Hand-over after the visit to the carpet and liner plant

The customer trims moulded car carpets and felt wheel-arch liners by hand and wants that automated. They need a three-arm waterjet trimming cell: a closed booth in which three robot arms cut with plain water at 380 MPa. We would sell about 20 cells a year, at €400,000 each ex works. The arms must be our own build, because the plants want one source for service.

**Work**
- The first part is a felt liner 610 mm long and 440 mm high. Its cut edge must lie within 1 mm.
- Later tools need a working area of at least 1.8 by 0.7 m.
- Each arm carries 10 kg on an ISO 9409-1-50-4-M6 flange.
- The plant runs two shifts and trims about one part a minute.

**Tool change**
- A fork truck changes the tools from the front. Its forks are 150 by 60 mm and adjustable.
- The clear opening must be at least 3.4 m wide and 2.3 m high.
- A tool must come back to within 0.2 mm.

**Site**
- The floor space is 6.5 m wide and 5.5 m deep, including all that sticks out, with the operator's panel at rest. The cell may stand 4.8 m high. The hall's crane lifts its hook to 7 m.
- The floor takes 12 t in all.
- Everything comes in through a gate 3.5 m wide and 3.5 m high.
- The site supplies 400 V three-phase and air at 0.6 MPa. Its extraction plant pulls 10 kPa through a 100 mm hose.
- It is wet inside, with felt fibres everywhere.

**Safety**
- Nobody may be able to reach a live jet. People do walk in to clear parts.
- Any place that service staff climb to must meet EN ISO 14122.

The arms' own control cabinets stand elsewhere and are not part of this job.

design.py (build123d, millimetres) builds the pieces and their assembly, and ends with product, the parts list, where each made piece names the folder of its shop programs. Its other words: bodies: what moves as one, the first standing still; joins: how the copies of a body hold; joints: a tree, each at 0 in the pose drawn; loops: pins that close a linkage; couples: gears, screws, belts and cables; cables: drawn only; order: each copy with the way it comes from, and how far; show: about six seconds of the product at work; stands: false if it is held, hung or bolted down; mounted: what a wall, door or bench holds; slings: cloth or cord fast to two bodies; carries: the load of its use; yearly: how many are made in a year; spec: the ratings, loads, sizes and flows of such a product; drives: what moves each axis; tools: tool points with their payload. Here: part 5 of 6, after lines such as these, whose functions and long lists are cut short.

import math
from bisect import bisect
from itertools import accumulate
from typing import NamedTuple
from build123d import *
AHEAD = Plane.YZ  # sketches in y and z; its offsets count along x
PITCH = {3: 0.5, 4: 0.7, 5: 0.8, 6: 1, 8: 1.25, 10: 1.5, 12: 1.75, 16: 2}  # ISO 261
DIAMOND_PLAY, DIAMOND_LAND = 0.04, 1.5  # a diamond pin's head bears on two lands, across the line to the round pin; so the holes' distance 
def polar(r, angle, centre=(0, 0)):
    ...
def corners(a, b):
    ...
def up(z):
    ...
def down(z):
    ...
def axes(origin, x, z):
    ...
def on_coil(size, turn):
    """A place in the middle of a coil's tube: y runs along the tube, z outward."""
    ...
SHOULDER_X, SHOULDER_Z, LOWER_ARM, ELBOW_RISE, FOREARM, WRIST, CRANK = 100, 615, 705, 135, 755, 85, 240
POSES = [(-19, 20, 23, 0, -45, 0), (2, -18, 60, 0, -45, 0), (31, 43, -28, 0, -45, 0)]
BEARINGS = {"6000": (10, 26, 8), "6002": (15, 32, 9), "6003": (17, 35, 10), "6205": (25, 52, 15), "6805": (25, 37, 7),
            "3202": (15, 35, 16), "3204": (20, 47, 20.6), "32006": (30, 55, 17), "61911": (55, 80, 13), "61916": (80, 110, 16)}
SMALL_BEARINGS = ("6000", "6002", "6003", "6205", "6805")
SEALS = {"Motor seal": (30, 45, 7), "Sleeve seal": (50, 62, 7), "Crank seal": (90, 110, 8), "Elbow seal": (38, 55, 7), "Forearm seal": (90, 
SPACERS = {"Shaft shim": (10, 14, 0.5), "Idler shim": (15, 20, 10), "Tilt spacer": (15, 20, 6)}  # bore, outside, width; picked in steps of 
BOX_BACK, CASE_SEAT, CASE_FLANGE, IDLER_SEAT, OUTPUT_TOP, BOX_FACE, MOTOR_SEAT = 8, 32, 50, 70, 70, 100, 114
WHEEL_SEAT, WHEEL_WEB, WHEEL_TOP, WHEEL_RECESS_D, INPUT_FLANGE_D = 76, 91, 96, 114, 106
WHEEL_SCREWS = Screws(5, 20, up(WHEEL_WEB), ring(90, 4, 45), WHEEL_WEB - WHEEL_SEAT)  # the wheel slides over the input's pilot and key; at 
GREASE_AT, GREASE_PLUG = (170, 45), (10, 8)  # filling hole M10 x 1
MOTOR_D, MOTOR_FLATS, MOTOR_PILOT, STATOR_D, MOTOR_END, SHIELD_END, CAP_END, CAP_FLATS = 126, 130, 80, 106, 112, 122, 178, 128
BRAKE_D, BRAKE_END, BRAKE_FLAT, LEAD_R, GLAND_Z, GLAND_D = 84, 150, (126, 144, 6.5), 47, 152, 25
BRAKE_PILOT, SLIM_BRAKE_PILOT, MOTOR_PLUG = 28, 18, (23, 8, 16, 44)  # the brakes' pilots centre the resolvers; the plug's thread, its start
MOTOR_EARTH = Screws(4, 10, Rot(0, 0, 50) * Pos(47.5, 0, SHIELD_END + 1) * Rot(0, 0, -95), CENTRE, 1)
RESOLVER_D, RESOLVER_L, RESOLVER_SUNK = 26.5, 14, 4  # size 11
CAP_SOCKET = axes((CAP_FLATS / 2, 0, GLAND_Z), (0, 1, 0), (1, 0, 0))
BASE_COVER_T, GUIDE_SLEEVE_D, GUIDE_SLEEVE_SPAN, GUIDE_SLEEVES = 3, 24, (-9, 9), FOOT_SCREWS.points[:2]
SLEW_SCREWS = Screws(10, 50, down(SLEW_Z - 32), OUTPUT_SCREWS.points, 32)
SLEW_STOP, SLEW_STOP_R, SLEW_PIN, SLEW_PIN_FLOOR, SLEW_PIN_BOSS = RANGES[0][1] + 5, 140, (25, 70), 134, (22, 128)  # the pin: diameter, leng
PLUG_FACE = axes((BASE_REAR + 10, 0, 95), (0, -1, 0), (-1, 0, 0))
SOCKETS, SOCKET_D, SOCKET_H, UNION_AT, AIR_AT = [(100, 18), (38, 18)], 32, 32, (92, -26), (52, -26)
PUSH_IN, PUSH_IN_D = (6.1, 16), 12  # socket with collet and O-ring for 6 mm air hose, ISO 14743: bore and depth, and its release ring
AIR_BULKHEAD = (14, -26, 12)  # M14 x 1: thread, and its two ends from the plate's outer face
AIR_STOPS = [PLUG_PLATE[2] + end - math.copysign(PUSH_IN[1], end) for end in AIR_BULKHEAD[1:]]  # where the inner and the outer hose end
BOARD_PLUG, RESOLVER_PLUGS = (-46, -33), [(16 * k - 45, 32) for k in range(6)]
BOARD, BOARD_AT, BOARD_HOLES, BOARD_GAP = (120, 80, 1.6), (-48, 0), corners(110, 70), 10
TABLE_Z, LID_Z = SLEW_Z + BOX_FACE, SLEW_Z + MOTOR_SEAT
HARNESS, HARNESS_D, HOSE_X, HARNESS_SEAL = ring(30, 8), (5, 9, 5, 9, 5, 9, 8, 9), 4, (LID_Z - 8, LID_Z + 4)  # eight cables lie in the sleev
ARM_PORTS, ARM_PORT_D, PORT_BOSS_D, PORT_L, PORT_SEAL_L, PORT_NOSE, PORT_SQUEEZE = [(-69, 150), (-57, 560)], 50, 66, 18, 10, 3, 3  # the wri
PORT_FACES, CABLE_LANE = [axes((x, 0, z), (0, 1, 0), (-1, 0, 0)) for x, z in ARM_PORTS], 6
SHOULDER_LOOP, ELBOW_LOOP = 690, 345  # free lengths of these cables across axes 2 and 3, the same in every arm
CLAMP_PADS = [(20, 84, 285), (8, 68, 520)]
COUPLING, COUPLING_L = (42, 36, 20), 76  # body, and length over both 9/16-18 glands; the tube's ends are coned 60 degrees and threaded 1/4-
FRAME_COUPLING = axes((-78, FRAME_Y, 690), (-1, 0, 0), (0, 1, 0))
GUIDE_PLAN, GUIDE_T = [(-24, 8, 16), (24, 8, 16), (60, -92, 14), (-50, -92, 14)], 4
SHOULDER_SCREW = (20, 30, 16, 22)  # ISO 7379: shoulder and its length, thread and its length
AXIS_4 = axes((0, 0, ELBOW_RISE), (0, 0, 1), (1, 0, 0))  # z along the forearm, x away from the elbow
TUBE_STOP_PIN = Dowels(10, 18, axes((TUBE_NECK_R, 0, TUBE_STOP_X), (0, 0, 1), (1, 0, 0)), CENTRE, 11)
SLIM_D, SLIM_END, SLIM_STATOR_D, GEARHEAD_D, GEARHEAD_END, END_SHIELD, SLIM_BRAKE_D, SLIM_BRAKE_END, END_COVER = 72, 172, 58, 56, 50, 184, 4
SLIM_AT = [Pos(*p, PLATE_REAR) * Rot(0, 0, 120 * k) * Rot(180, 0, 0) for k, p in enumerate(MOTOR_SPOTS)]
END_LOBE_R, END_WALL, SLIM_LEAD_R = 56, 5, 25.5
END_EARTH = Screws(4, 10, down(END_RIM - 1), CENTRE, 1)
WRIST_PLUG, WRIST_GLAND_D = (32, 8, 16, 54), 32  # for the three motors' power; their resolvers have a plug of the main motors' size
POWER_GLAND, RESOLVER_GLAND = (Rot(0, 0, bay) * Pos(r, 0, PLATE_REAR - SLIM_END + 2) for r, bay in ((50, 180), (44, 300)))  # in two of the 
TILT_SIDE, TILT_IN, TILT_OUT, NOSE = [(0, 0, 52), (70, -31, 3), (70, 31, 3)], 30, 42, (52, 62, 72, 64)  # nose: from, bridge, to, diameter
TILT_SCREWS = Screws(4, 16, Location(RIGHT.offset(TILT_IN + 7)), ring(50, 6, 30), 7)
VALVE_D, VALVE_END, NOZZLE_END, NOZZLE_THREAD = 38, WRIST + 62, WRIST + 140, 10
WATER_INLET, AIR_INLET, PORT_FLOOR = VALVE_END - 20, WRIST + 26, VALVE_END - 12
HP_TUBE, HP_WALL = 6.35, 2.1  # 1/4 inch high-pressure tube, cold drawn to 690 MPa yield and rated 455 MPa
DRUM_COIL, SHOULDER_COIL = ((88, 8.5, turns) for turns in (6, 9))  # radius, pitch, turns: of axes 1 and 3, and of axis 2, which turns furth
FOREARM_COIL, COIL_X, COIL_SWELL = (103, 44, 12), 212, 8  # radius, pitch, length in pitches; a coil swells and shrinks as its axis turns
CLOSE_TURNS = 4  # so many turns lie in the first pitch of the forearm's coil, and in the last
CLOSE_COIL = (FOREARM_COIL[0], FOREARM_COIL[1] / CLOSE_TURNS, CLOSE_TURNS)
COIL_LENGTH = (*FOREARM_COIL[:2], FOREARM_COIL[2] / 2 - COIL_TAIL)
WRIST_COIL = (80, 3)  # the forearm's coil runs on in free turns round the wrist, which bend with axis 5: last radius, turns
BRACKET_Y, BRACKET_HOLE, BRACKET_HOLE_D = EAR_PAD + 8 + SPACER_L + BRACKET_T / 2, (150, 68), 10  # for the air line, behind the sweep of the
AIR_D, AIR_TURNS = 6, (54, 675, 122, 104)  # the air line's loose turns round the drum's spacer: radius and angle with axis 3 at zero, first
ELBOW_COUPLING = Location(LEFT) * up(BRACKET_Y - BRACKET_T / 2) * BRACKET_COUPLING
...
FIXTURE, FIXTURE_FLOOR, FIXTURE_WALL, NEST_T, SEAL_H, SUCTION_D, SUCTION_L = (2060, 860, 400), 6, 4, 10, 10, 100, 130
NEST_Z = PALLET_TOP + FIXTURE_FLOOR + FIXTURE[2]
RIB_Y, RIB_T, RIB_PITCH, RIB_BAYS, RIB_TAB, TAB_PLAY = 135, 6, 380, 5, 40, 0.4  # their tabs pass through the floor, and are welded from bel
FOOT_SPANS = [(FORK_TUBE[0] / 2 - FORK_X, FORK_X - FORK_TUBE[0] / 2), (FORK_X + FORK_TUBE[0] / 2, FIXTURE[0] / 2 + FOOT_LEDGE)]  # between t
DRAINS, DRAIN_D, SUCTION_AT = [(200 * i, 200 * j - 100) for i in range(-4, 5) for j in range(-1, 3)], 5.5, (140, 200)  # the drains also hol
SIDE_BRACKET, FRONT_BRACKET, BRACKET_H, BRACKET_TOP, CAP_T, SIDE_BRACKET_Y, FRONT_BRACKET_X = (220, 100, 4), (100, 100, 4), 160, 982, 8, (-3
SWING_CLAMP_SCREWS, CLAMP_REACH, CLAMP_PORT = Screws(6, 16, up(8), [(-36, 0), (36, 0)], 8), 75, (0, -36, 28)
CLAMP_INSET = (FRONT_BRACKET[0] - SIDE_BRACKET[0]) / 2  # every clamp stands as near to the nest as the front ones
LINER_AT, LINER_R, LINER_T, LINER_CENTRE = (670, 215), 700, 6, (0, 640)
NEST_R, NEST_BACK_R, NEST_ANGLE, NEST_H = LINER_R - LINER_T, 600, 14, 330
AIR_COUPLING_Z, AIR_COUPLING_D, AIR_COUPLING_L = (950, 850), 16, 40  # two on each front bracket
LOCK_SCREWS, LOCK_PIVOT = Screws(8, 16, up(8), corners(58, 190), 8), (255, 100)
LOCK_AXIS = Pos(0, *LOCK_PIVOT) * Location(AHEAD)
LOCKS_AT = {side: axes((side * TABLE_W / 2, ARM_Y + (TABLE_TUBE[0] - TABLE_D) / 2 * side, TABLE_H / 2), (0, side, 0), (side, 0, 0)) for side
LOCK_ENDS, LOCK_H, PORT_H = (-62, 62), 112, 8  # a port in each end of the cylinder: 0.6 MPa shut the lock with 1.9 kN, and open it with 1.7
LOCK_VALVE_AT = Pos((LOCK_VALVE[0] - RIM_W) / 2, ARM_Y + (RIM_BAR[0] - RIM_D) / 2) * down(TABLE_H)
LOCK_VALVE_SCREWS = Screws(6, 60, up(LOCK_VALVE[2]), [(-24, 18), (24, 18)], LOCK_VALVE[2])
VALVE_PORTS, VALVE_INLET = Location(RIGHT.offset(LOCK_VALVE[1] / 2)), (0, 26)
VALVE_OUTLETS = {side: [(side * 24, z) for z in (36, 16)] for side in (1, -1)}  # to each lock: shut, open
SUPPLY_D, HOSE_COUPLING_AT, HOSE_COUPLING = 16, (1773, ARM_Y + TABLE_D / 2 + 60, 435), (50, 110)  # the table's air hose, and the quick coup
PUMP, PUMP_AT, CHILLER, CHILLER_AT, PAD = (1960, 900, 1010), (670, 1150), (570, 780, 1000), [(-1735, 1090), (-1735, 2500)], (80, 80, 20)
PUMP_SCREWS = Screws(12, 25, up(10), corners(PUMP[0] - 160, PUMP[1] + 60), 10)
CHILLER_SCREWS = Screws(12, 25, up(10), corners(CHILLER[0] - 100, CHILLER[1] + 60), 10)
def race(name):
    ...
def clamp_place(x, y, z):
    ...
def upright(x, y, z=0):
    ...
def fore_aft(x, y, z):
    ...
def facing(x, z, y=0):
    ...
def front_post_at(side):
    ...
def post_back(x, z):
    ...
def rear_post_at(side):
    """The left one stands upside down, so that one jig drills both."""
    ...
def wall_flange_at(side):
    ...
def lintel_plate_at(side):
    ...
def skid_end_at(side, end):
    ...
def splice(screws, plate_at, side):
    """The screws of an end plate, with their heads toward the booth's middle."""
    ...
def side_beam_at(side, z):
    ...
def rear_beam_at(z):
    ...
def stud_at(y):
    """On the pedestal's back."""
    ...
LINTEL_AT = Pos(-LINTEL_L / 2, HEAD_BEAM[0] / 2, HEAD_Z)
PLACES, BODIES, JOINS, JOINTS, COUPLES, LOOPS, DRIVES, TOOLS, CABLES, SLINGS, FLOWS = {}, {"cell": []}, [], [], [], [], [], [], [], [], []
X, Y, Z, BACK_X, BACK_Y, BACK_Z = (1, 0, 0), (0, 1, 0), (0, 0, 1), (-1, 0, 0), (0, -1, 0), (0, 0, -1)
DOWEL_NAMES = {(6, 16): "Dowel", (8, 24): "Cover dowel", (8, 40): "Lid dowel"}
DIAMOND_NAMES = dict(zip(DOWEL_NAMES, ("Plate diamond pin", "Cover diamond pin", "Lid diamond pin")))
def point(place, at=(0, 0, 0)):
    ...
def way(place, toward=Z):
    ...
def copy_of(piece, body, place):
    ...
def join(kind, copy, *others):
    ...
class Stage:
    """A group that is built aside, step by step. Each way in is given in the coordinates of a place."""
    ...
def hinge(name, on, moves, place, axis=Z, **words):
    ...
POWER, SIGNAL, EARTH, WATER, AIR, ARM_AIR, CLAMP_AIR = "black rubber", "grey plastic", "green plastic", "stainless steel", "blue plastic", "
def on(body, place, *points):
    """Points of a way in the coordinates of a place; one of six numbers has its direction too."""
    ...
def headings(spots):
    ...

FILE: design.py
def cable(d, finish, *legs):
    spots = [spot for leg in legs for spot in leg]
    through = [[body, [round(v, 1) for v in at], [round(v, 3) for v in heading]] for (body, at, _), heading in zip(spots, headings(spots))]
    CABLES.append({"d": d, "finish": finish, "through": through})


def slack_loop(length, spots_of):
    """A loop that hangs free across a joint: it bellies out as far as its length allows."""
    return next(spots for spots in map(spots_of, range(length, 0, -1)) if Edge.make_spline([at for _, at, _ in spots], headings(spots), scale=False).length <= length)


def coil_ends(place, size):
    radius, pitch, turns = size
    return [place * Rot(0, 0, 360 * turn) * Pos(radius, 0, pitch * turn) for turn in (0, turns)]


def forearm_coils(line):
    """The front length lies end for end, with its close turns at the wrist."""
    return [line * up(COIL_X), line * down(COIL_X + FOREARM_COIL[1] * FOREARM_COIL[2])]

def route_arm(name, foot, frame_at, lower_at, upper_at, line, flange_at, motors, coils):
    frame, lower, upper, forearm, flange = (f"{name} {b}" for b in ("frame", "lower arm", "upper arm", "forearm", "flange"))
    face, board = foot * PLUG_FACE, foot * PLUG_FACE * Pos(*BOARD_AT) * down(-BOARD_GAP - BOARD[2])

    def up_the_bore(x, y, lane):
        return on("cell", foot, (-250, lane, 50), (-90, lane / 2 + y, 34 + x), (x, y, 100, *Z)) + on(frame, frame_at, (x, y, HARNESS_SEAL[0] - 4, *Z), (x, y, LID_Z + 20, *Z))

    def resolver_plug(k, above=0):
        return on("cell", board, (RESOLVER_PLUGS[k][0] + 5, RESOLVER_PLUGS[k][1], above, *Z))

    def source(k, power):
        if power:
            return on("cell", face, (SOCKETS[0][0] + 12 * (k % 2) - 6, SOCKETS[0][1] + 12 * (k // 2) - 6, 2, *BACK_Z))
        return resolver_plug(k) if k < 3 else resolver_plug(4, 50)

    def round_the_frame(k, s):
        rear = [[(-150, -10 + s, 372), (-300, -10 + s, 420)], [(-130, 40, 385 + s), (-178 + s, 62, 520), (-200 + s, 210, 555), (-200 + s, 325, 530)], [(-150, -45, 375 + s), (-195 + s, -200, 460), (-200 + s, -325, 520)]]
        return on(frame, frame_at, *rear[k])

    def into_plug(body, socket, s=0, plug=MOTOR_PLUG):
        return on(body, socket, (0, s * 0.8, plug[3] + 10, *BACK_Z), (0, s * 0.8, plug[3], *BACK_Z))

    def round_the_shoulder(start, s):
        """From the harness seal to the mouth of the lower port."""
        a, low = ARM_PORTS[0]
        return slack_loop(SHOULDER_LOOP, lambda belly: start[-1:] + on(frame, frame_at, (-60 - belly / 3, 18 + s, 405), (-80 - belly, 18 + s, 520)) + on(lower, lower_at, (-150 - belly / 2, s, low - 30), (a - 8, s, low, *X)))[1:]

    def to_the_elbow(start, s, power):
        (a, low), (b, high) = ARM_PORTS
        inside = on(lower, lower_at, (a + 16, s, low, *X), (10, s, low + 90, *Z), (10, s, high - 80, *Z), (b + 16, s, high, *BACK_X))
        if power:
            last = into_plug(upper, line * POWER_GLAND, plug=WRIST_PLUG)
        else:  # up between the motors
            last = on(upper, line, (-40, 0, -105), (0, -3, -118), (17, -30, -150)) + into_plug(upper, line * RESOLVER_GLAND)
        loop = slack_loop(ELBOW_LOOP, lambda belly: on(lower, lower_at, (b - 8, s, high, *BACK_X), (-120 - belly / 5, s, high + 110 - belly)) + on(upper, upper_at, (-80 - belly, s, -65), (-115, s, 30)))
        return round_the_shoulder(start, s) + inside + loop + last

    for k in range(4):  # power with the brake's pair, and the resolver's pairs: to the three main motors, and to the three behind the elbow
        for power, s in ((True, -CABLE_LANE), (False, CABLE_LANE)):
            start = source(k, power) + up_the_bore(*HARNESS[2 * k + power], -80 + 12 * k if power else 20 + 12 * k)
            end = round_the_frame(k, s) + into_plug(frame, motors[k] * CAP_SOCKET, s) if k < 3 else to_the_elbow(start, s, power)
            cable(9 if power else 5 if k < 3 else 8, POWER if power else SIGNAL, start, end)
    for k in range(3, 6):  # the elbow's cable fans out to the three plugs of the wrist's resolvers
        cable(4, SIGNAL, resolver_plug(k), resolver_plug(4, 50))
    cable(7, SIGNAL, on("cell", face, (*SOCKETS[1], 2, *BACK_Z), (0, 0, -60)), on("cell", board, (*BOARD_PLUG, 0, *BACK_Z)))
    pins = CAP_FLATS / 2 - 6  # the back of a motor's socket
    for at in motors:
        cable(4, POWER, on(frame, at, (pins, -4, GLAND_Z, *BACK_X), (LEAD_R, 0, SHIELD_END + 4, *BACK_Z), (LEAD_R - 3, 0, 97, *BACK_Z)))
        cable(3, EARTH, on(frame, at, (pins, -2, GLAND_Z - 4, *BACK_X), (46, 12, SHIELD_END + 14)), on(frame, at * MOTOR_EARTH.under, (10, 0, 0, *BACK_Z)))
        cable(3, "red plastic", on(frame, at, (pins, -6, GLAND_Z + 4, *BACK_X), (34, -14, BRAKE_END + 9), (22, -22, BRAKE_END, *BACK_Z)))
        cable(3, SIGNAL, on(frame, at, (pins, 5, GLAND_Z, *BACK_X), (26, 4, BRAKE_END + 17), (11, 0, BRAKE_END - RESOLVER_SUNK + RESOLVER_L, *BACK_Z)))
    inlet, signals = (on(upper, line * gland, (0, 0, -6, *BACK_Z), (0, 0, -16, *BACK_Z), (-28, 0, -38)) for gland in (POWER_GLAND, RESOLVER_GLAND))
    cable(2, EARTH, inlet, on(upper, line * END_EARTH.under, (10, 0, 0, *BACK_Z)))
    for spot in SLIM_AT:
        cable(3, POWER, inlet, on(upper, line * spot, (-18, 22, SLIM_BRAKE_END + 8), (0, SLIM_LEAD_R, END_SHIELD + 4, *BACK_Z), (0, SLIM_LEAD_R - 3, 148, *BACK_Z)))
        cable(2, "red plastic", inlet, on(upper, line * spot, (-SLIM_BRAKE_D / 2, 0, SLIM_BRAKE_END - 6, *X)))
        cable(2, SIGNAL, signals, on(upper, line * spot, (-RESOLVER_D / 2, 0, SLIM_BRAKE_END + 5, *X)))

    base, shoulder, elbow = (coil_ends(place, size) for place, size in zip(coils, (DRUM_COIL, SHOULDER_COIL, DRUM_COIL)))
    rear, front = (coil_ends(place, COIL_LENGTH) for place in forearm_coils(line))
    tangent = lambda body, place, toward=Y: on(body, place, (0, 0, 0, *toward))
    clamp = lambda k, s: on(lower, lower_at * clamp_place(*CLAMP_PADS[k]), (0, -20, 14 + s, *Y), (0, 20, 14 + s, *Y))
    couplings = [(frame, frame_at * FRAME_COUPLING * Rot(0, 0, 180)), (lower, lower_at * clamp_place(*CLAMP_PADS[1]) * up(GUIDE_T)), (upper, upper_at * ELBOW_COUPLING),
                 (forearm, line * up(COIL_X + FOREARM_COIL[1] * (COLLAR_TEETH[1] + 1)) * COLLAR_COUPLING)]
    into, out_of = ([on(body, place, (0, end * COUPLING_L / 2, COUPLING[2] / 2, *Y)) for body, place in couplings] for end in (-1, 1))
    cable(HP_TUBE, WATER, on("cell", face, (*UNION_AT, -10, *BACK_Z)), on("cell", foot, (-300, -92, 82, *X), (-130, -88, 82, *X)), tangent("cell", base[1], BACK_Y))
    cable(HP_TUBE, WATER, tangent("cell", base[0], BACK_Y), on("cell", foot, (95, -80, 112), (138, -25, 58), (60, 0, 26), (HOSE_X, 0, 90, *Z)),
          on(frame, frame_at, (HOSE_X, 0, HARNESS_SEAL[0] - 4, *Z), (HOSE_X, 0, LID_Z + 30, *Z), (-110, 70, 440), (-165, 90, 600), (-160, 140, 760), (-112, 196, 792)), into[0])
    cable(HP_TUBE, WATER, out_of[0], on(frame, frame_at, (-76, 245, 585), (-20, 295, 520), (SHOULDER_X + 20, 305, 495)), tangent(frame, shoulder[1], BACK_Y))
    cable(HP_TUBE, WATER, tangent(frame, shoulder[0], BACK_Y), on(frame, frame_at, (SHOULDER_X + 80, 232, SHOULDER_Z + 100)), on(lower, lower_at, (30, 228, 200), (10, 160, 232)), clamp(0, 0), into[1])
    cable(HP_TUBE, WATER, out_of[1], on(lower, lower_at, (-45, 116, 605)), on(upper, elbow[0], (0, -55, 0, *Y)), tangent(upper, elbow[0]))
    cable(HP_TUBE, WATER, tangent(upper, elbow[1]), on(upper, upper_at, (-68, 197, 76), (0, 188, 106), (55, 158, 94)), into[2])
    cable(HP_TUBE, WATER, out_of[2], on(upper, upper_at, (188, 140, 152), (186, 100, 198), (198, 50, 228)), tangent(forearm, rear[0]))
    slots = [on(*couplings[3], (-side * FOREARM_COIL[1] / 8, side * COLLAR_FLAT, 0)) for side in (-1, 1)]  # of the combs beside the coupling
    cable(HP_TUBE, WATER, tangent(forearm, rear[1]), slots[0], into[3])
    cable(HP_TUBE, WATER, out_of[3], slots[1], tangent(forearm, front[1], BACK_Y))
    cable(HP_TUBE, WATER, tangent(forearm, front[0], BACK_Y), wrist_turns(name, upper_at * Pos(FOREARM, 0, ELBOW_RISE)), on(flange, flange_at, (62, -22, WATER_INLET), (36, 0, WATER_INLET, *BACK_X), (24, 0, WATER_INLET, *BACK_X)))
    # The air line is tied to the wrist's cables across axis 2, lies in loose turns about axis 3, and from the elbow on is tied to the inside of the water coil
    air, beside = on("cell", face, (*AIR_AT, AIR_STOPS[0], *BACK_Z), (*AIR_AT, -30, *BACK_Z)) + up_the_bore(-HOSE_X, 0, -30), (HP_TUBE + AIR_D) / 2
    cable(AIR_D, ARM_AIR, air, round_the_shoulder(air, 3 * CABLE_LANE)[:-1], on(lower, lower_at, (-105, 40, 160), (-40, 100, 215)), clamp(0, 14), clamp(1, 14), spacer_turns(name, lower_at, upper_at),
          on(upper, upper_at, (122, 104, 44), (BRACKET_HOLE[0], BRACKET_Y, BRACKET_HOLE[1], *Y), (168, 168, 104), (181, 146, 158), (179, 100, 198), (193, 48, 224)), along_the_coil(name, line, beside),
          wrist_turns(name, upper_at * Pos(FOREARM, 0, ELBOW_RISE), beside)[:-1], on(flange, flange_at, (45, -55, AIR_INLET + 4), (60, -20, AIR_INLET), (34, 0, AIR_INLET, *BACK_X), (27 - PUSH_IN[1], 0, AIR_INLET, *BACK_X)))


def spacer_turns(name, lower_at, upper_at):
    """They begin over the lower arm's front, and swell as axis 3 unwinds them."""
    (radius, end, first, last), (x, _, z), steps, spots = AIR_TURNS, way(upper_at.inverse() * lower_at, X), 12, []
    start = math.degrees(math.atan2(z, x))
    for k in range(steps + 1):
        x, z = polar(radius * end / (end - start), start + (end - start) * k / steps)
        spots += on(f"{name} upper arm", upper_at, (x, first + (last - first) * k / steps, z))
    return spots


def along_the_coil(name, line, inset):
    """Through the combs' slots; it skips the middle turn, with its clips and coupling."""
    runs = ((CLOSE_COIL, 0, 360 * CLOSE_TURNS), (FOREARM_COIL, 360, 180 * (FOREARM_COIL[2] - 1)))
    half = [on_coil(size, angle / 360) for size, start, end in runs for angle in range(start, end, 45)]
    return [spot for length, sense in zip(forearm_coils(line), (1, -1)) for place in half[::sense] for spot in on(f"{name} forearm", length * place, (0, 0, -inset, 0, -sense, 0))]


def wrist_turns(name, centre, inset=0):
    """The free turns fan out round the wrist, from the forearm's axis to the head's."""
    (radius, pitch, turns), (last, free), spots = FOREARM_COIL, WRIST_COIL, []
    first, sweep_ = COIL_X + pitch * turns - FOREARM, 360 * free - 135
    for angle in range(45, sweep_ + 1, 45):
        f = angle / sweep_
        plane, (x, y) = centre * Rot(0, POSES[0][4] * min(1, 1.3 * f), 0) * up(-ELBOW_RISE) * AXIS_4, polar(radius - inset + (last - radius) * f ** 3, angle)
        spots += on(f"{name} {'forearm' if f < 0.4 else 'tilt'}", plane, (x, y, first + (WATER_INLET - first) * f))
    return spots


def cornered(r, *points):
    """A way through the cell in straight runs, with a bend at each corner."""
    corners_ = [Vector(p) for p in points]
    runs = [(b - a).normalized() for a, b in zip(corners_, corners_[1:])]
    spots = [(corners_[0], runs[0])]
    for at, before, after in zip(corners_[1:], runs, runs[1:]):
        spots += [(at - before * r, before), (at + after * r, after)]
    return [("cell", at, run) for at, run in [*spots, (corners_[-1], runs[-1])]]


def route_cell(panel_face, clamps, couplings):
    world = lambda *points: on("cell", Location(), *points)
    roof, ceiling, pump_rear = DECK_Z + 30, EAVES - ROOF_BEAM[1] - 24, PUMP_AT[1] + PUMP[1] / 2
    for k, (foot, (x, y)) in enumerate(zip(FEET, DECK_PORTS)):
        for d, finish, spot, s in ((HP_TUBE, WATER, (*UNION_AT, 36), -10), (6, AIR, (*AIR_AT, AIR_STOPS[1]), 10)):
            outlet, level, (u, v, w) = PUMP_AT[0] + 300 * (k - 1) + s, DECK_Z + 180 + s, point(foot * PLUG_FACE, spot)
            cable(d, finish, cornered(30, (outlet, pump_rear, level), (outlet, y, level), (x + 2 * s, y, level), (x + 2 * s, y, ceiling - s), (u, v, ceiling - s), (u, v, w)))
    for k, (x, y) in enumerate(CHILLER_AT):  # cooling water out and back, and each chiller's supply
        for d, s in ((25, -50), (25, 0), (12, 50)):
            start, end = (x + CHILLER[0] / 2, y + 200 + s), (PUMP_AT[0] - PUMP[0] / 2, PUMP_AT[1] + 160 + 170 * k + s)
            cable(d, POWER, world((*start, DECK_Z + 100, *X), (-900 + s, (start[1] + end[1]) / 2, roof), (*end, DECK_Z + 100, *X)))
    for k, (d, finish) in reversed(list(enumerate(((32, POWER), (25, AIR), (25, SIGNAL), (12, AIR))))):  # from the hall: mains, water, drain and air
        x = PUMP_AT[0] + 700 - k * RAIL_PITCH / (BALUSTERS + 1)
        cable(d, finish, world((x, pump_rear, DECK_Z + 120, *Y), (x, pump_rear + 500, roof, *Y), (x, DEPTH - 500, roof, *Y), (x, DEPTH - 200, DECK_Z + 200), (x - 200, DEPTH - 25, DECK_Z + 260, *Y), (x - 300, DEPTH + 90, EAVES - 300, *BACK_Z), (x - 300, DEPTH + 60, 30, *BACK_Z)))
    cable(SUCTION_D - 4, "#202020 rubber", world((SUCTION_AT[0], ARM_Y + SUCTION_AT[1], POCKET_TOP - SUCTION_L, *BACK_Z), (250, ARM_Y + TABLE_D / 2 - 50, DUCT_Z + 15, *Y), (DUCT_X, DEPTH - 500, DUCT_Z, *Y), (DUCT_X, DEPTH + 40, DUCT_Z, *Y)))

    def into_the_box(k, d, finish, *before):
        """In at the back of the right post, down inside it, and out into the door controller."""
        (u, w), (x, z) = ((a + 11 * (k % 2) - 5.5, b + 11 * (k // 2 % 2) - 5.5) for a, b in (POST_INLETS[k // 4], POST_WAYS[k // 4]))
        _, y, high = before[-1]
        cable(d, finish, cornered(30, *before, (u, y, high), (u, y, w), (u, 60 + 12 * k, w), (x, 60 + 12 * k, z), (x, -INVERTER_Z, z)))

    behind, level = FRONT_POST[1] + 80, DECK_Z + 120
    into_the_box(0, 10, POWER, (x - 60, pump_rear, level), (x - 60, DECK_HOLES[0] + 35, level), (DECK_X[3], DECK_HOLES[0] + 35, level), (DECK_X[3], DECK_HOLES[0] + 35, ceiling + 70), (DECK_X[3], behind + 70, ceiling + 70))
    for k, (x, y) in enumerate((x + LAMP_L / 2 - 20, y - 22) for x in BAY_X[1:3] for y in PURLIN_Y[1:]):
        hung, lane = EAVES - PURLIN[1] - 30, x + 80 + 10 * k
        into_the_box(4 + k, 5, "white plastic", (x, y, hung), (lane, y - 100, hung), (lane, behind + 100, hung), (lane, behind + 20 + 8 * k, ceiling))
    for k, side in enumerate((-1, 1)):
        x, top = side * (FRONT_SPAN / 2 - 22), BARRIER_AT[1] + BARRIER_L / 2
        into_the_box(1 + k, 5, SIGNAL, (x, BARRIER_AT[0], top), (x, BARRIER_AT[0], top + 100), (x, behind + 10 * k, top + 300), (x, behind + 10 * k, ceiling - 20))
    pivot, neck = SWING_AT[0] + SWING_REACH, PANEL_Z + PANEL[1] / 2
    cable(10, SIGNAL, on("panel", panel_face, (SCREEN_AT[0], 100, -55, *BACK_Z), (0, 200, -PANEL[2] / 2, *Y)), on("swing arm", Location(), (pivot, SWING_AT[1], neck + 100, *Z), (pivot - 60, SWING_AT[1], SWING_Z, *BACK_X), (SWING_AT[0] + 60, SWING_AT[1], SWING_Z, *BACK_X)),
          world((*SWING_AT, 2090, *BACK_Z), (*SWING_AT, 1960, *BACK_Z), (SIDE_X, SWING_AT[1], SWING_WAY_Z, *BACK_X), (POST_WAYS[2][0], 60, POST_WAYS[2][1], *BACK_Y), (POST_WAYS[2][0], -INVERTER_Z, POST_WAYS[2][1], *BACK_Y)))
    x, z = CONTROL_AT
    cable(10, POWER, world((x - 5, -INVERTER_Z, z + 110, *Y), (x - 5, -20, z + 170, *Z), (x - 5, -20, z + 380, *Z), (*HOOD_WAY, DRIVE_HOOD[-1][1], *Z), (HOOD_X + 100, ROLL_AT[0] + 50, ROLL_AT[1] - 360, *BACK_Y)))
    box, station = facing(*CONTROL_AT), facing(*STATION_AT)
    cable(8, SIGNAL, on("cell", box, (5, INVERTER_Y[0], INVERTER_Z + 10, *BACK_Y), (5, -150, 40, *BACK_Y)), on("cell", station, (0, STATION[1] / 2 - 5, 40, *BACK_Y), (sum(TERMINALS_X) / 2, TERMINALS_Y[1], 14, *BACK_Y)))
    for row, body, face, depth, ends in (  # each button's lead: two cores, and four for a stop button
            (CONTROL_BUTTONS, "cell", box, CONTROL_BOX[2], lambda u, v: [(u, v + 40, 98, *Y), (u, INVERTER_Y[0], 98, *Y)]),
            (STATION_BUTTONS, "cell", station, STATION[2], lambda u, v: [(TERMINALS_X[0], 0.6 * v, 12, *X)]),
            (PANEL_BUTTONS, "panel", panel_face, 0, lambda u, v: [(u, v + 40, -85, *Y), (u, v + 80, -55, *Z)])):
        for name, (u, v) in row:
            cable(5 if name == "Stop button" else 4, SIGNAL, on(body, face, (u, v, depth - BUTTON_L, *BACK_Z), *ends(u, v)))

    def from_the_pump(x, port, u, v):
        """Out of the pump's back, and down through a port of the deck."""
        (a, b), high = port, DECK_Z + 80
        return (x, pump_rear, high), (x, b + v, high), (a + u, b + v, high), (a + u, b + v, ceiling + 40)

    into_the_box(3, 5, SIGNAL, *from_the_pump(PUMP_AT[0] + 760, DECK_PORTS[1], -25, 28), (DECK_X[3] - 25, behind + 40, ceiling + 40))
    x, y, z = point(POST_EARTH.under, (20, 0, 0))
    cable(7, EARTH, cornered(30, *from_the_pump(PUMP_AT[0] + 790, DECK_PORTS[1], 0, -38), (DECK_X[3], behind + 100, ceiling + 40), (x, behind + 100, ceiling + 40), (x, behind + 100, z), (x, y, z)))
    stop, wall, (_, rear, low) = PORT_H - PUSH_IN[1], WALL_X - 30, HOSE_COUPLING_AT
    x, y, z = point(LOCK_VALVE_AT * VALVE_PORTS, (*VALVE_INLET, stop))
    cable(SUPPLY_D, POWER, cornered(60, *from_the_pump(PUMP_AT[0] + 820, DECK_PORTS[1], 28, -28), (DECK_X[3] + 28, rear, ceiling + 40), (wall, rear, ceiling + 40), (wall, rear, 1100), (wall - 90, rear, 800), (wall - 90, rear, low),
                                    (x + 210, rear, low), (x + 210, y + 600, low), (x, y + 400, low), (x, y + 250, z), (x, y, z)))  # down the right wall, and behind the table to the locks' valve
    cable(HOSE_COUPLING[0], POWER, on("cell", Pos(*HOSE_COUPLING_AT), *[(end * HOSE_COUPLING[1] / 2, 0, 0) for end in (1, -1)]))
    for side, outlets in VALVE_OUTLETS.items():
        for k, (outlet, end) in enumerate(zip(outlets, LOCK_ENDS)):
            (x, y, z), (u, v, w) = point(LOCK_VALVE_AT * VALVE_PORTS, (*outlet, stop)), point(LOCKS_AT[side], (0, end, LOCK_H + stop))
            lane, out = y + 80 + 12 * k, u + side * (50 + 12 * k)
            between = [(x, lane, z), (x, lane, low), (out, lane, low), (out, v, w)] if side > 0 else [(x, v - 260, z), (out, v - 100, w), (out, v, w)]
            cable(6, CLAMP_AIR, cornered(30, (x, y, z), *between, (u, v, w)))
    (x, z), (u, w) = AIR_INLET_AT, SWITCH_AT[0]
    cable(6, AIR, cornered(30, *from_the_pump(PUMP_AT[0] - 700, DECK_PORTS[0], 0, 35), (DECK_X[0], behind, ceiling + 40), (x, behind, ceiling + 40), (x, behind, z), (x, 120, z), (u - 3.5, 120, w), (u - 3.5, 0, w)))
    for (_, a), (_, b) in zip(SWITCH_AT, SWITCH_AT[1:]):
        cable(6, AIR, cornered(30, (u - 3.5, 0, a), (u - 3.5, 70, a), (u - 3.5, 70, b), (u - 3.5, 0, b)))
    port = lambda k, toward=Y: on("cell", clamps[k], (*CLAMP_PORT, *toward))
    for k, ((x, z), (a, b), line, coupling) in enumerate(zip(SWITCH_AT, CLAMP_LINE_WAYS, CLAMP_LINES, couplings)):  # from each hand valve to its coupling; the fourth coupling is spare
        cable(6, CLAMP_AIR, world((x + 18, -20, z - 103, *BACK_Z), (a - 10 - 20 * k, -45, b + 90), (a, -10, b, *Y), (a, FRONT_POST[1] + 10, b, *Y), *line), on("cell", coupling, (0, 0, AIR_COUPLING_L, *BACK_Z)))
    for coupling, k, lead in zip(couplings, (6, 3, 7), ([], [(-600, 850, 1010), (-1160, 870, 1018), (-1140, 1050, 1018)], [])):  # out under the bracket, and up to the first clamp of its group
        (x, y, _), low = point(coupling, (0, 0, -45 - 25 * (k != 3))), BRACKET_TOP - BRACKET_H
        cable(6, CLAMP_AIR, on("cell", coupling, (0, 0, -12, *BACK_Z)), world((x, y, low - 10, *BACK_Z), (x - 55, y, low - 60, *BACK_X), (x - 110, y, low + 60), *lead), port(k))
    cable(6, CLAMP_AIR, port(7, BACK_Y), world((290, 800, 1005), (FRONT_BRACKET_X, 770, 995), (700, 860, 980), (1050, 865, 1010)), port(0))
    for a, b in ((0, 1), (1, 2), (5, 4), (4, 3)):  # and on from clamp to clamp
        cable(6, CLAMP_AIR, port(a, BACK_Y), on("cell", clamps[a], (70, -60, CLAMP_PORT[2]), (70, 130, CLAMP_PORT[2])), port(b))
    (x, z), inner = POST_WAYS[2], post_back(*INNER_STATION_AT)
    to_the_relay = lambda s: world((x - 60 + s, 90, z - 150), (x + s, 20, z - 7, *BACK_Y), (x + s, -INVERTER_Z, z - 7, *BACK_Y))
    cable(7, SIGNAL, on("cell", inner, (0, 0, 8, *BACK_Z), (0, 0, -30, *BACK_Z)), to_the_relay(6))
    for name, spot in INNER_BUTTONS:
        cable(4, SIGNAL, on("cell", inner, (*spot, INNER_STATION[2] - BUTTON_L, *BACK_Z), (0, 0, 8, *BACK_Z)))
    edge = (OPENING / 2 - 50, CURTAIN_Y + 6, DOOR_TRAVEL + 80)  # a coiled cord, fixed at half the door's height, follows the hem's safety edge
    cable(6, POWER, on("curtain", Location(), (*edge, *Y), (edge[0], 20, edge[2] - 50, *BACK_Z)), on("cell", EDGE_WAY, (30, 0, 120), (10, -80, 70), (0, 0, 10, *BACK_Z), (0, 0, -30, *BACK_Z)), to_the_relay(-6))


# ---------------------------------------------------------------- what each piece is
def folder(name):
    return name.lower().replace(" ", "_").replace("-", "_")


def made(material, finish, *names, **words):
    return {name: {"folder": folder(name), "material": material, "finish": finish, **words} for name in names}


def bought(title, material, finish, grams, **words):
    return {"bought": title, "material": material, "finish": finish, "grams": grams, **words}


def thread(male, d, z0, z1, at=(0, 0), pitch=None):
    return {"male": male, "d": d, "pitch": pitch or PITCH[d], "from": [*at, z0], "to": [*at, z1]}


ORANGE, STEEL, BLACK, GREY = "#e2641c paint", "steel", "black plastic", "#b4b6b2 paint"
REDUCER, GEARHEAD, RESOLVER = "hollow cycloidal reducer size 100, 36.75:1, 980 N m, with main bearings and oil seals", "planetary gearbox 56 mm 16:1, backlash 3 arcmin", "brushless resolver size 11, 2 to 7 V at 8 kHz"
MAIN_MOTOR, WRIST_MOTOR = "frameless servo motor 106 mm, 400 V 2.5 kW 8 N m, to 4500 rpm, with thermal protector", "frameless servo motor 58 mm, 400 V 400 W 1 N m, to 6000 rpm, with thermal protector"
MAIN_BRAKE, WRIST_BRAKE = "spring-applied brake 24 V 18 W 16 N m", "spring-applied brake 24 V 7 W 1.5 N m"
TILT_SET, ROLL_SET = "matched bevel gears, module 1.5, 28 and 64 teeth, lapped together to 0.02 of backlash", "matched bevel gears, module 1.5, 18, 48 and 18 teeth, lapped together to 0.02 of backlash"
BEARING_KINDS = {"3202": "double-row angular ball bearing 3202-2RS", "3204": "double-row angular ball bearing 3204-2RS",
                 "32006": "tapered roller bearing 32006 X", "61911": "deep-groove ball bearing 61911", "61916": "deep-groove ball bearing 61916-2RS"}


def standard_part(name):
    kind, size, *half = name.split()
    if kind == "Screw":
        return {"bought": f"ISO4762 {size}"}
    if kind == "Nut":
        return {"bought": f"ISO4032 {size}"}
    if size in SMALL_BEARINGS:
        return {"bought": f"BEARING {size}"}
    bore, outside, width = BEARINGS[size]
    grams = 0.0048 * width * abs(race(size) ** 2 - (bore if half == ["inner"] else outside) ** 2)
    return bought(BEARING_KINDS[size], "bearing steel 100Cr6", STEEL, round(grams))


ARM_PIECES = {
    **made("cast iron", ORANGE, "Turntable", "Frame"),
    **made("ductile iron", ORANGE, "Base", "Lower arm", "Crank", "Tie rod", "Forearm tube"),
    **made("aluminium A356", ORANGE, "Gear cover", "Drum cover", "Elbow housing", "End cover", "Wrist fork"),
    **made("aluminium 6061-T6", ORANGE, "Turntable lid", "Motor housing", "Motor shield", "Motor cap", "Wrist motor housing", "Motor plate", "End shield", "Tilt housing"),
    **made("aluminium 6061-T6", "#c9ccc8 paint", "Coil drum", "Shoulder drum"),
    **made("aluminium 6061-T6", "aluminium", "Drum spacer", "Coil collar", "Cable sleeve", "Drum saddle", "Drum clip", "Collar saddle", "Collar clip"),
    **made("aluminium 5052-H32", GREY, "Drum bracket", "Guide plate", "Clamp plate", "Plug plate"),
    **made("alloy steel 42CrMo4", STEEL, "Centre wheel", "Idler", "Idler pin", "Motor shaft", "Wrist motor shaft", "Tilt shaft", "Roll shaft", "Tilt pin",
           *[f"Axis {k} {gear}" for k in (4, 5, 6) for gear in ("wheel", "pinion")]),
    **made("alloy steel 42CrMo4", ORANGE, "Elbow pin"),
    **made("stainless steel 304", "stainless steel", "Tool flange", "Head adapter", "Lifting eye", "Base cover", "Elbow shim", "Bearing retainer"),
    **made("stainless steel 316", "stainless steel", "Nozzle tube", "Drum coil", "Shoulder coil", "Forearm coil"),  # cold-drawn high-pressure grade, not annealed
    **made("acetal (POM)", "white plastic", "Coil comb"),

    **made("FR4", "green", "Measuring board"),
    "Reducer case": bought(REDUCER, STEEL, "blackened steel", 6500),
    "Reducer output": bought(REDUCER, STEEL, STEEL, 11500),
    "Slew reducer output": bought(REDUCER, STEEL, STEEL, 11500, threads=[thread(False, 10, 0, 21, p) for p in SLEW_SCREWS.points]),
    "Reducer input": bought(REDUCER, STEEL, STEEL, 800, threads=[thread(False, WHEEL_SCREWS.d, WHEEL_SEAT, OUTPUT_TOP + 1, p) for p in WHEEL_SCREWS.points]),
    "Gearhead case": bought(GEARHEAD, STEEL, "blackened steel", 480), "Gearhead output": bought(GEARHEAD, STEEL, STEEL, 140), "Gearhead sun": bought(GEARHEAD, STEEL, STEEL, 30),
    "Stator": bought(MAIN_MOTOR, STEEL, "copper", 2900), "Rotor": bought(MAIN_MOTOR, STEEL, STEEL, 1250),
    "Wrist stator": bought(WRIST_MOTOR, STEEL, "copper", 850), "Wrist rotor": bought(WRIST_MOTOR, STEEL, STEEL, 320),
    "Brake": bought(MAIN_BRAKE, STEEL, "blackened steel", 700), "Brake disc": bought(MAIN_BRAKE, STEEL, STEEL, 250),
    "Wrist brake": bought(WRIST_BRAKE, STEEL, "blackened steel", 150), "Wrist brake disc": bought(WRIST_BRAKE, STEEL, STEEL, 45),
    "Resolver stator": bought(RESOLVER, STEEL, "copper", 35), "Resolver rotor": bought(RESOLVER, STEEL, STEEL, 15),
    "Tilt bevel pinion": bought(TILT_SET, "case-hardening steel 16MnCr5", STEEL, 80),
    "Tilt bevel wheel": bought(TILT_SET, "case-hardening steel 16MnCr5", STEEL, 520, threads=[thread(False, 4, TILT_IN, 18, p) for p in TILT_SCREWS.points]),
    "Roll bevel pinion": bought(ROLL_SET, "case-hardening steel 16MnCr5", STEEL, 25),
    "Idler bevel": bought(ROLL_SET, "case-hardening steel 16MnCr5", STEEL, 240),
    "Needle bearing": bought("drawn-cup needle bearing HK1210", STEEL, STEEL, 5),
    "Key": bought("parallel key DIN 6885 A 5x5x12", "steel C45", STEEL, 2),
    "Grease plug": bought("screw plug DIN 906 M10x1", STEEL, "zinc steel", 4, threads=[thread(True, GREASE_PLUG[0], 0, -GREASE_PLUG[1], pitch=1)]),
    **{f"Earth lug M{d}": bought(f"earth ring lug M{d}, toothed", "copper", "tin", grams) for d, grams in ((4, 0.8), (8, 6))},
    **{name: {"bought": f"ISO2338 {d}x{length}"} for (d, length), name in DOWEL_NAMES.items()},
    **{name: bought(f"diamond locating pin {d}x{length}, hardened and ground, shank m6, head {d - DIAMOND_PLAY:g}", STEEL, STEEL, round(0.0047 * d * d * length, 1)) for (d, length), name in DIAMOND_NAMES.items()},
    "Slew stop pin": {"bought": "ISO2338 {}x{}".format(*SLEW_PIN)}, "Forearm stop pin": {"bought": "ISO2338 {}x{}".format(*TUBE_STOP_PIN)},
    "Set screw": {"bought": "ISO4026 M8x16"},
    "Circlip": bought("retaining ring (circlip) DIN 471 15x1", "spring steel", "blackened steel", 0.7, flexible=True),
    "Guide sleeve": bought("hardened locating sleeve 24x18 for M16", STEEL, STEEL, 28),
    **{name: bought(f"ground shim ring {d}x{outside}x{w}", STEEL, STEEL, round(0.006 * w * (outside ** 2 - d ** 2), 1)) for name, (d, outside, w) in SPACERS.items()},
    "Shoulder screw": bought("shoulder screw ISO 7379 20x30 M16", STEEL, "blackened steel", 170, threads=[thread(True, 16, -SHOULDER_SCREW[1], -SHOULDER_SCREW[1] - SHOULDER_SCREW[3])]),
    **{name: bought(f"radial shaft seal {d}x{outside}x{w}", "rubber NBR", "black rubber", round(0.0013 * w * (outside ** 2 - d ** 2))) for name, (d, outside, w) in SEALS.items()},
    "Harness seal": bought("split sealing insert 44 for ten cables", "rubber EPDM", "black rubber", 15), "Bearing cap": bought("sealing cap 32x4", "rubber NBR", "black rubber", 5),
    "Port seal": bought("split sealing grommet 50 for two cables, IP67", "rubber EPDM", "black rubber", 32),
    "Drain plug": bought("drain and breather plug M10x1 with sintered insert, IP66", "stainless steel 316", "stainless steel", 4, threads=[thread(True, GREASE_PLUG[0], 0, -GREASE_PLUG[1], pitch=1)]),
    "Bracket bush": bought("rubber cable bush 10", "rubber EPDM", "black rubber", 0.3),
    "Wrist boot": bought("pleated gaiter of polyurethane-coated fabric, grease- and watertight, cuffs 136 and 64, with a wire ring in each of its 18 pleats and a band clamp in the large cuff", "fabric", "#c85818 plastic", 110),
    "Small boot band": bought("open band clamp 7 x 0.6 for a boot of 66", "stainless steel 304", "stainless steel", 7, flexible=True),
    "Motor socket": bought("keyed hybrid socket M23 for one motor's power, brake and resolver, 12 poles, 630 V 20 A, IP67", "brass", "chrome", 45, threads=[thread(True, GLAND_D, 0, -6, pitch=1.5), thread(True, *MOTOR_PLUG[:3], pitch=1)]),
    "Motor plug": bought("keyed hybrid plug M23 with twin cable seal, 630 V 20 A, IP67", "brass", "chrome", 90, threads=[thread(False, *MOTOR_PLUG[:3], pitch=1)]),
    "Wrist power socket": bought("keyed power socket M32, 14 poles, 630 V 10 A, IP67", "brass", "chrome", 85, threads=[thread(True, WRIST_GLAND_D, 0, -6, pitch=1.5), thread(True, *WRIST_PLUG[:3], pitch=1)]),
    "Wrist power plug": bought("keyed power plug M32 with cable seal, 14 poles, 630 V 10 A, IP67", "brass", "chrome", 170, threads=[thread(False, *WRIST_PLUG[:3], pitch=1)]),
    "Resolver socket": bought("keyed shielded signal socket M23, 19 poles, IP67", "brass", "chrome", 45, threads=[thread(True, GLAND_D, 0, -6, pitch=1.5), thread(True, *MOTOR_PLUG[:3], pitch=1)]),
    "Resolver plug": bought("keyed shielded signal plug M23 with cable seal, 19 poles, IP67", "brass", "chrome", 90, threads=[thread(False, *MOTOR_PLUG[:3], pitch=1)]),
    "Power socket": bought("keyed angled socket M32 with swivel head, 28 poles, 630 V 20 A", "zinc", "chrome", 220, threads=[thread(True, SOCKET_D, 0, -14, pitch=1.5)]),
    "Signal socket": bought("keyed angled socket M32 with swivel head, 12 poles, 24 V", "zinc", "chrome", 210, threads=[thread(True, SOCKET_D, 0, -14, pitch=1.5)]),
    "Bulkhead union": bought("bulkhead union 1/4 inch, M16, 414 MPa", "stainless steel 316", "stainless steel", 80, threads=[thread(True, 16, 0, -16, pitch=1.5)]),
    "Air bulkhead": bought("push-in bulkhead fitting for 6 mm air hose, M14x1, 1 MPa, with a collet and an O-ring at each end", "brass", "chrome", 32, threads=[thread(True, AIR_BULKHEAD[0], 0, AIR_BULKHEAD[1] + 4, pitch=1)]),
    "Board spacer": bought("hexagon spacer M3x10, male and female", "brass", "brass", 2, threads=[thread(True, 3, 0, -5), thread(False, 3, BOARD_GAP, 3)]),
    "Tube coupling": bought("cone-and-thread coupling for 1/4 inch tube, 414 MPa, with collars, anti-vibration collet glands and mounting holes", "stainless steel 316", "stainless steel", 270),
    "Tube clamp": bought("tube clamp DIN 3015, 1/4 inch", "PP", BLACK, 20),
    "Water valve": bought("waterjet on-off valve 414 MPa, opened by air, shut by its spring, with anti-vibration gland and push-in port for 6 mm hose", "stainless steel 316", "stainless steel", 380, threads=[thread(True, 16, WRIST + 14, WRIST + 1, pitch=1.5), thread(False, 10, VALVE_END, PORT_FLOOR, pitch=1)]),
    "Nozzle nut": bought("waterjet nozzle nut M10x1", "stainless steel 316", "stainless steel", 12, threads=[thread(False, 10, NOZZLE_END - NOZZLE_THREAD, NOZZLE_END + 1, pitch=1)]),
    "Orifice": bought("sapphire orifice 0.17 in its mount", "stainless steel 316", "stainless steel", 1.3),
}
ARM_PIECES["Nozzle tube"]["threads"] = [thread(True, 10, z, z + NOZZLE_THREAD, pitch=1) for z in (VALVE_END - NOZZLE_THREAD, NOZZLE_END - NOZZLE_THREAD)]


class Weldment(Stage):
    """Pieces of the cell that are set down one by one, each welded (MAG) to those it stands against."""

    def weld(self, piece, place, to=(), side=Z, travel=400, frame=Location(), body="cell"):
        name, = self.bring([copy_of(piece, body, place)], frame, side, travel)
        join("weld", name, *to)
        return name


def build_side_wall(side, name):
    wall, out = Weldment("side wall"), (side, 0, 0)
    ends = [wall.weld(f"{name} post", front_post_at(side)), wall.weld("Ladder post" if side > 0 else "Rear post", rear_post_at(side))]
    beams = [wall.weld(piece, side_beam_at(side, z), ends, out) for piece, z in zip((f"{name} sill", "Side beam", "Side beam"), BEAM_LEVELS)]
    for y in ANCHOR_Y:
        wall.weld("Anchor lug", Pos(side * (WALL_X - ANCHOR_LUG[0] / 2), y), beams[:1])
    head = wall.weld("Side head beam", side_beam_at(side, HEAD_Z), ends, out)
    wall.weld("Mullion", upright(side * (SIDE_X - MULLION[0] / 2 - 15), MULLION_Y, BEAM_LEVELS[1] + BEAM[1] / 2), beams[1:], out)
    studs(wall, FEET[side > 0], beams[2], head)
    for span, to in ((LOWER_SHEET, beams[:2]), (UPPER_SHEET, [beams[2], head])):
        wall.weld("Side sheet", axes((side * SIDE_X, FRONT_POST[1] + SIDE_SPAN / 2, sum(span) / 2), Y, out), to, out)
    bracket, x = ("Idle bracket", -HOOD_X) if side < 0 else ("Drive bracket", HOOD_X - BRACKET_PLATE_T)
    wall.weld(bracket, Pos(x, 0) * Location(AHEAD), ends[:1], BACK_Y)
    cell.take(wall, Location(), out)
    for end in (1, -1):
        cell.screws(splice(SKID_SCREWS, skid_end_at(side, end), side), "cell")
    return ends + beams


def build_rear_wall():
    wall = Weldment("rear wall")
    ends = [wall.weld("Wall flange", wall_flange_at(side)) for side in (-1, 1)]
    beams = [wall.weld("Rear beam", rear_beam_at(z), ends, Y) for z in BEAM_LEVELS]
    head = wall.weld("Rear head beam", rear_beam_at(HEAD_Z), ends, Y)
    for side, end, stud in zip((-1, 1), ends, studs(wall, FEET[2], beams[2], head)):
        wall.weld("Wall rib", Pos(side * (STUD_Y + STUD[0] / 2), DEPTH - WALL_RIB[0] / 2, WALL_RIB_Z) * Rot(0, 0, 90 - 90 * side), [end, stud], Y)
    beam_seats(wall, head, WALL_Y - SEAT_L, BACK_Y)
    for k in range(4):
        wall.weld("Duct sheet" if k == 2 else "Rear sheet", facing((k - 1.5) * (REAR_SPAN + 2 * LAP) / 4, sum(REAR_SHEET) / 2, DEPTH + SHEET_T), [beams[0], head], Y)
    cell.take(wall, Location(), Y, 400)
    for side in (-1, 1):
        cell.screws(splice(WALL_FLANGE_SCREWS, wall_flange_at(side), side), "cell")


def build_lintel():
    lintel = Weldment("lintel")
    beam = lintel.weld("Door lintel", LINTEL_AT)
    for side in (-1, 1):
        lintel.weld("Lintel plate", lintel_plate_at(side), [beam], (side, 0, 0))
    beam_seats(lintel, beam, HEAD_BEAM[0], Y)
    cell.take(lintel, Location(), travel=500)
    for side in (-1, 1):
        cell.screws(splice(LINTEL_SCREWS, lintel_plate_at(side), side), "cell")


def beam_seats(wall, beam, y, out):
    for x in ROOF_BEAM_X:
        wall.weld("Beam seat", fore_aft(x, y, EAVES - ROOF_BEAM[1] - BEAM_SEAT[1] / 2), [beam], out)


def studs(wall, foot, beam, head):
    return [wall.weld("Wall stud", foot * up(-PEDESTAL_L) * stud_at(y), [beam, head], BACK_Z, frame=foot) for y in (-STUD_Y, STUD_Y)]


def build_pedestal(foot):
    box, floor, half = Weldment("pedestal"), BACK_PLATE[2] - PEDESTAL_L, PEDESTAL_W / 2
    back = box.weld("Pedestal back", foot * up(-PEDESTAL_L), frame=foot)
    walls = [box.weld(piece, foot * Rot(0, 0, 90 * k) * facing(0, floor + BOX_L / 2, BOX_T - half), [back], frame=foot) for k, piece in enumerate(("Pedestal side", "Pedestal web") * 2)]
    face = box.weld("Pedestal face", foot * up(-BASE_COVER_T - FACE_T), walls, frame=foot)
    for k, wall in enumerate(walls):
        for x in (-GUSSET_AT, GUSSET_AT):
            box.weld("Gusset", foot * Rot(0, 0, 90 * k) * axes((x + BOX_T / 2, -half, floor), BACK_Y, BACK_X), [back, wall], frame=foot)
    for spot in GUIDE_SLEEVES:  # the arm is hung on them, and they take its weight and the torque of axis 1
        box.put("Guide sleeve", "cell", foot * Pos(*spot), travel=20, press=face)
    cell.take(box, foot, travel=100)
    cell.screws(PEDESTAL_SCREWS, "cell", foot * up(-PEDESTAL_L), PEDESTAL_L + 50)


def build_table():
    table, middle, (w, h, _), ends, tops, legs = Weldment("table"), Pos(0, ARM_Y), TABLE_TUBE, {}, [], {}
    leg_x, skids = TABLE_W / 2 - TABLE_LEG[0] / 2, {}
    for end in (1, -1):
        y = end * (TABLE_D - w) / 2
        for side in (1, -1):
            skids[side, end] = skid = table.weld("Skid", middle * Pos(side * SKID_X, y, h / 2) * Rot(0, 0, 90 - 90 * side))
            table.weld("Skid end", skid_end_at(side, end), [skid])
            legs[side, end] = table.weld("Table leg", middle * upright(side * leg_x, y, h), [skid])
            table.weld("Table packer", middle * Pos(side * SKID_X, y, (LOW_RAIL_Z + h / 2) / 2) * Rot(0, 0, 90 - 90 * side), [skid])
        low = table.weld("Table low rail", middle * Pos(TABLE_LEG[0] - TABLE_W / 2, y, LOW_RAIL_Z), [legs[1, end], legs[-1, end]])
        props = [table.weld("Table post", middle * upright(x, y, LOW_RAIL_Z + h / 2), [low]) for x in (-TABLE_POST_X, TABLE_POST_X)]
        tops.append(table.weld("Table top rail", middle * Pos(-TABLE_W / 2, y, TABLE_H - h / 2), [legs[1, end], legs[-1, end], *props]))
    for side in (1, -1):
        table.weld("Table cross rail", middle * fore_aft(side * leg_x, w - TABLE_D / 2, LOW_RAIL_Z), [legs[side, 1], legs[side, -1]], (side, 0, 0), 200)
        table.weld("Skid plate", middle * Pos(side * (TABLE_W + SKID_PLATE_W) / 2, 0, h), [skids[side, 1], skids[side, -1]], travel=600)
    for x in (-leg_x, -TABLE_POST_X, TABLE_POST_X + 250, leg_x):
        table.weld("Table cross rail", middle * fore_aft(x, w - TABLE_D / 2, TABLE_H - h / 2), tops)
    rims = [table.weld("Long rim bar", middle * Pos(-RIM_W / 2, end * (RIM_D - RIM_BAR[0]) / 2, TABLE_H), [top]) for end, top in zip((1, -1), tops)]
    for side in (1, -1):
        ends[side] = table.weld("Short rim bar", middle * fore_aft(side * PALLET_END_X, RIM_BAR[0] - RIM_D / 2, TABLE_H), rims)
        for (x, y), out in (((JOIST_X, TABLE_D / 2 + RAMP_GAP), 90), ((PALLET_W / 2 + RAMP_GAP, TABLE_D / 2 - RAMP_T / 2), 90 - 90 * side)):
            table.weld("Pallet ramp", middle * Pos(side * x, y) * Rot(0, 0, out) * facing(0, PALLET_Z, RAMP_T / 2), rims[:1])
    for side in (1, -1):
        table.put("Round locator", "cell", middle * Pos(side * PALLET_END_X, 0, PALLET_Z), travel=30, press=ends[side])
    table.put("Lock valve", "cell", LOCK_VALVE_AT, travel=60)
    table.screws(LOCK_VALVE_SCREWS, "cell", LOCK_VALVE_AT)
    cell.take(table, middle)
    return ends


def build_nest(box, plate_):
    """On the nest plate, over its three ports."""
    centre = Pos(LINER_AT[0], ARM_Y + LINER_AT[1] + LINER_CENTRE[1], NEST_Z + NEST_T)
    walls = [box.weld(piece, centre, [plate_]) for piece in ("Nest face", "Nest back")]
    for side in (1, -1):
        box.weld("Nest cheek", centre * Rot(0, 0, side * NEST_ANGLE) * axes((0, -(NEST_R + NEST_BACK_R) / 2, (NEST_H + SHEET_T) / 2), (0, side, 0), (side, 0, 0)), [plate_, *walls])
    box.weld("Nest top", centre * up(NEST_H), walls)


def build_fixture(rims):
    middle, box, (w, d, h), level = Pos(0, ARM_Y), Weldment("fixture"), FIXTURE, PALLET_Z + PALLET_TUBE[1] / 2
    rear = box.weld("Pallet rear tube", middle * Pos(-PALLET_W / 2, PALLET_Y, level))
    fronts, pockets, ends = {0: box.weld("Pallet middle tube", middle * Pos(FORK_TUBE[0] / 2 - FORK_X, -PALLET_Y, level))}, [], {}
    for side in (1, -1):
        pockets.append(box.weld("Fork pocket", middle * fore_aft(side * FORK_X, -TABLE_D / 2, PALLET_Z + FORK_TUBE[1] / 2), [fronts[0], rear]))
        fronts[side] = box.weld("Pallet outer tube", middle * Pos(side * (FORK_X + FORK_TUBE[0] / 2), -PALLET_Y, level) * Rot(0, 0, 90 - 90 * side), pockets[-1:])
        box.weld("Fork cap", middle * Pos(side * FORK_X, (FORK_CAP[1] - TABLE_D) / 2, POCKET_TOP), pockets[-1:])
        ends[side] = box.weld("Pallet end bar", middle * fore_aft(side * PALLET_END_X, -PALLET_SPAN / 2, PALLET_Z), [rear, fronts[side]])
    joists = {k: box.weld("Pallet cross tube", middle * fore_aft(JOIST_X * k, -PALLET_SPAN / 2, level), [rear, fronts[k]]) for k in (-1, 0, 1)}
    for side in (1, -1):
        for piece, y, z in (("Lifting bar", -EYEBOLT_Y, PALLET_Z), ("Pallet strut", 0, level), ("Lifting bar", EYEBOLT_Y, PALLET_Z)):
            box.weld(piece, middle * Pos(side * STRUT_X, y, z) * Rot(0, 0, 90 - 90 * side), [joists[side], ends[side]])
    feet = [box.weld("Outer fixture foot" if k else "Middle fixture foot", middle * Pos(k * sum(FOOT_SPANS[1]) / 2, 0, PALLET_TOP), [joist]) for k, joist in joists.items()]
    floor = box.weld("Fixture floor", middle * up(POCKET_TOP), pockets)
    box.weld("Suction stub", middle * Pos(*SUCTION_AT) * down(POCKET_TOP), [floor], BACK_Z)
    walls = [box.weld(piece, middle * Rot(0, 0, 90 * k) * facing(0, NEST_Z - h / 2, FIXTURE_WALL - reach / 2), [floor, *under], travel=450)
             for k, ((piece, reach), under) in enumerate(zip((("Fixture long wall", d), ("Fixture end wall", w)) * 2, (feet, feet[2:], feet, feet[:1])))]
    lid = Weldment("ribbed plate")
    nest = lid.weld("Nest plate", middle * up(NEST_Z), walls)
    for y in (-RIB_Y, RIB_Y):
        lid.weld("Fixture rib", middle * facing(0, POCKET_TOP + FIXTURE_FLOOR, y + RIB_T / 2), [nest, floor], BACK_Z)
    box.take(lid, middle, travel=450)
    build_nest(box, nest)
    spots = [("Side", walls[2 - side], middle * Pos(side * (w + SIDE_BRACKET[0]) / 2, y) * Rot(0, 0, 90 - 90 * side)) for side in (1, -1) for y in SIDE_BRACKET_Y]
    spots += [("Front", walls[0], middle * Pos(side * FRONT_BRACKET_X, -(d + FRONT_BRACKET[1]) / 2) * Rot(0, 0, -90)) for side in (-1, 1)]
    for kind, wall, place in spots:
        bracket = box.weld(f"{kind} bracket", place * upright(0, 0, BRACKET_TOP - BRACKET_H), [wall])
        box.weld(f"{kind} bracket cap", place * up(BRACKET_TOP), [bracket])
    clamps = [place * Pos(CLAMP_INSET * (kind == "Side"), 0, BRACKET_TOP + CAP_T) for kind, _, place in spots]
    for place in clamps:
        box.put("Swing clamp", "cell", place)
        box.screws(SWING_CLAMP_SCREWS, "cell", place, 100)
    couplings = [place * Pos(FRONT_BRACKET[0] / 2, 0, z) * Location(AHEAD) for _, _, place in spots[-2:] for z in AIR_COUPLING_Z]
    for place in couplings:
        box.put("Air coupling", "cell", place, travel=20)
    join("glue", box.put("Nest seal", "cell", middle * up(NEST_Z + NEST_T), travel=400), nest)
    box.bring([copy_of("Eyebolt", "cell", middle * Pos(x, y, PALLET_TOP)) for x, y in corners(2 * EYEBOLT_X, 2 * EYEBOLT_Y)], middle, travel=50)
    for side, piece in ((1, "Round bush"), (-1, "Slotted bush")):
        box.put(piece, "cell", middle * Pos(side * PALLET_END_X, 0, PALLET_Z + 1), BACK_Z, 30, press=ends[side])
    cell.take(box, middle, path=[(0, 0, LOCATOR_H + 3), (0, -2300, 0)])
    for side, name in ((1, "right lock"), (-1, "left lock")):  # the pallet is set down on its two locators, and the locks pull it onto the rim
        join("rests", ends[side], rims[side])
        lock = LOCKS_AT[side]
        parts = cell.bring([copy_of("Lock cylinder", "cell", lock), copy_of("Lock arm", name, lock)], lock, travel=100)
        cell.screws(LOCK_SCREWS, "cell", lock, 130)
        hinge(name, "cell", name, lock * LOCK_AXIS, range=[0, 90], holds_by=parts)
    return nest, clamps, couplings


def build_roof():
    """Each half is lowered onto the beam seats, and screwed to the walls through its deck."""
    decks, level = {}, EAVES - PURLIN[1] / 2
    bay_of = lambda x: min(int((x + SIDE_X) // DECK_W), 3)
    deck_under = lambda x: decks[bay_of(x)]
    for bays, lines in (((2, 3), (1, 2)), ((0, 1), (0,))):
        half = Weldment("roof half")
        beams = {k: half.weld("Roof beam", fore_aft(ROOF_BEAM_X[k], HEAD_BEAM[0] + 2, EAVES - ROOF_BEAM[1] / 2)) for k in lines}
        purlins = {k: [half.weld("Lamp purlin" if k in (1, 2) and y != PURLIN_Y[0] else "Purlin", Pos(BAY_X[k] - BAY / 2, y, level), [beams[n] for n in lines if n in (k - 1, k)]) for y in PURLIN_Y] for k in bays}
        for k in bays:
            decks[k] = half.weld(("Side port plate", "Deck plate", "Rear port plate", "Side port plate")[k], DECKS[k], purlins[k])
        for (x0, y0), screws in [(PUMP_AT, PUMP_SCREWS), *[(p, CHILLER_SCREWS) for p in CHILLER_AT]]:
            for x, y in screws.points:
                if bay_of(x0 + x) in bays:
                    half.weld("Hold-down pad", Pos(x0 + x, y0 + y, DECK_Z), [deck_under(x0 + x)])
        cell.take(half, Location())
    for k, place in enumerate(DECKS):
        for screws in (DECK_SCREWS, EAVES_SCREWS)[:1 + (k in (0, 3))]:
            cell.screws(screws, "cell", place)
    build_guardrail(deck_under)
    build_ladder()
    for x, y in DECK_PORTS:
        cell.put("Deck grommet", "cell", Pos(x, y, DECK_Z), travel=20, press=deck_under(x))
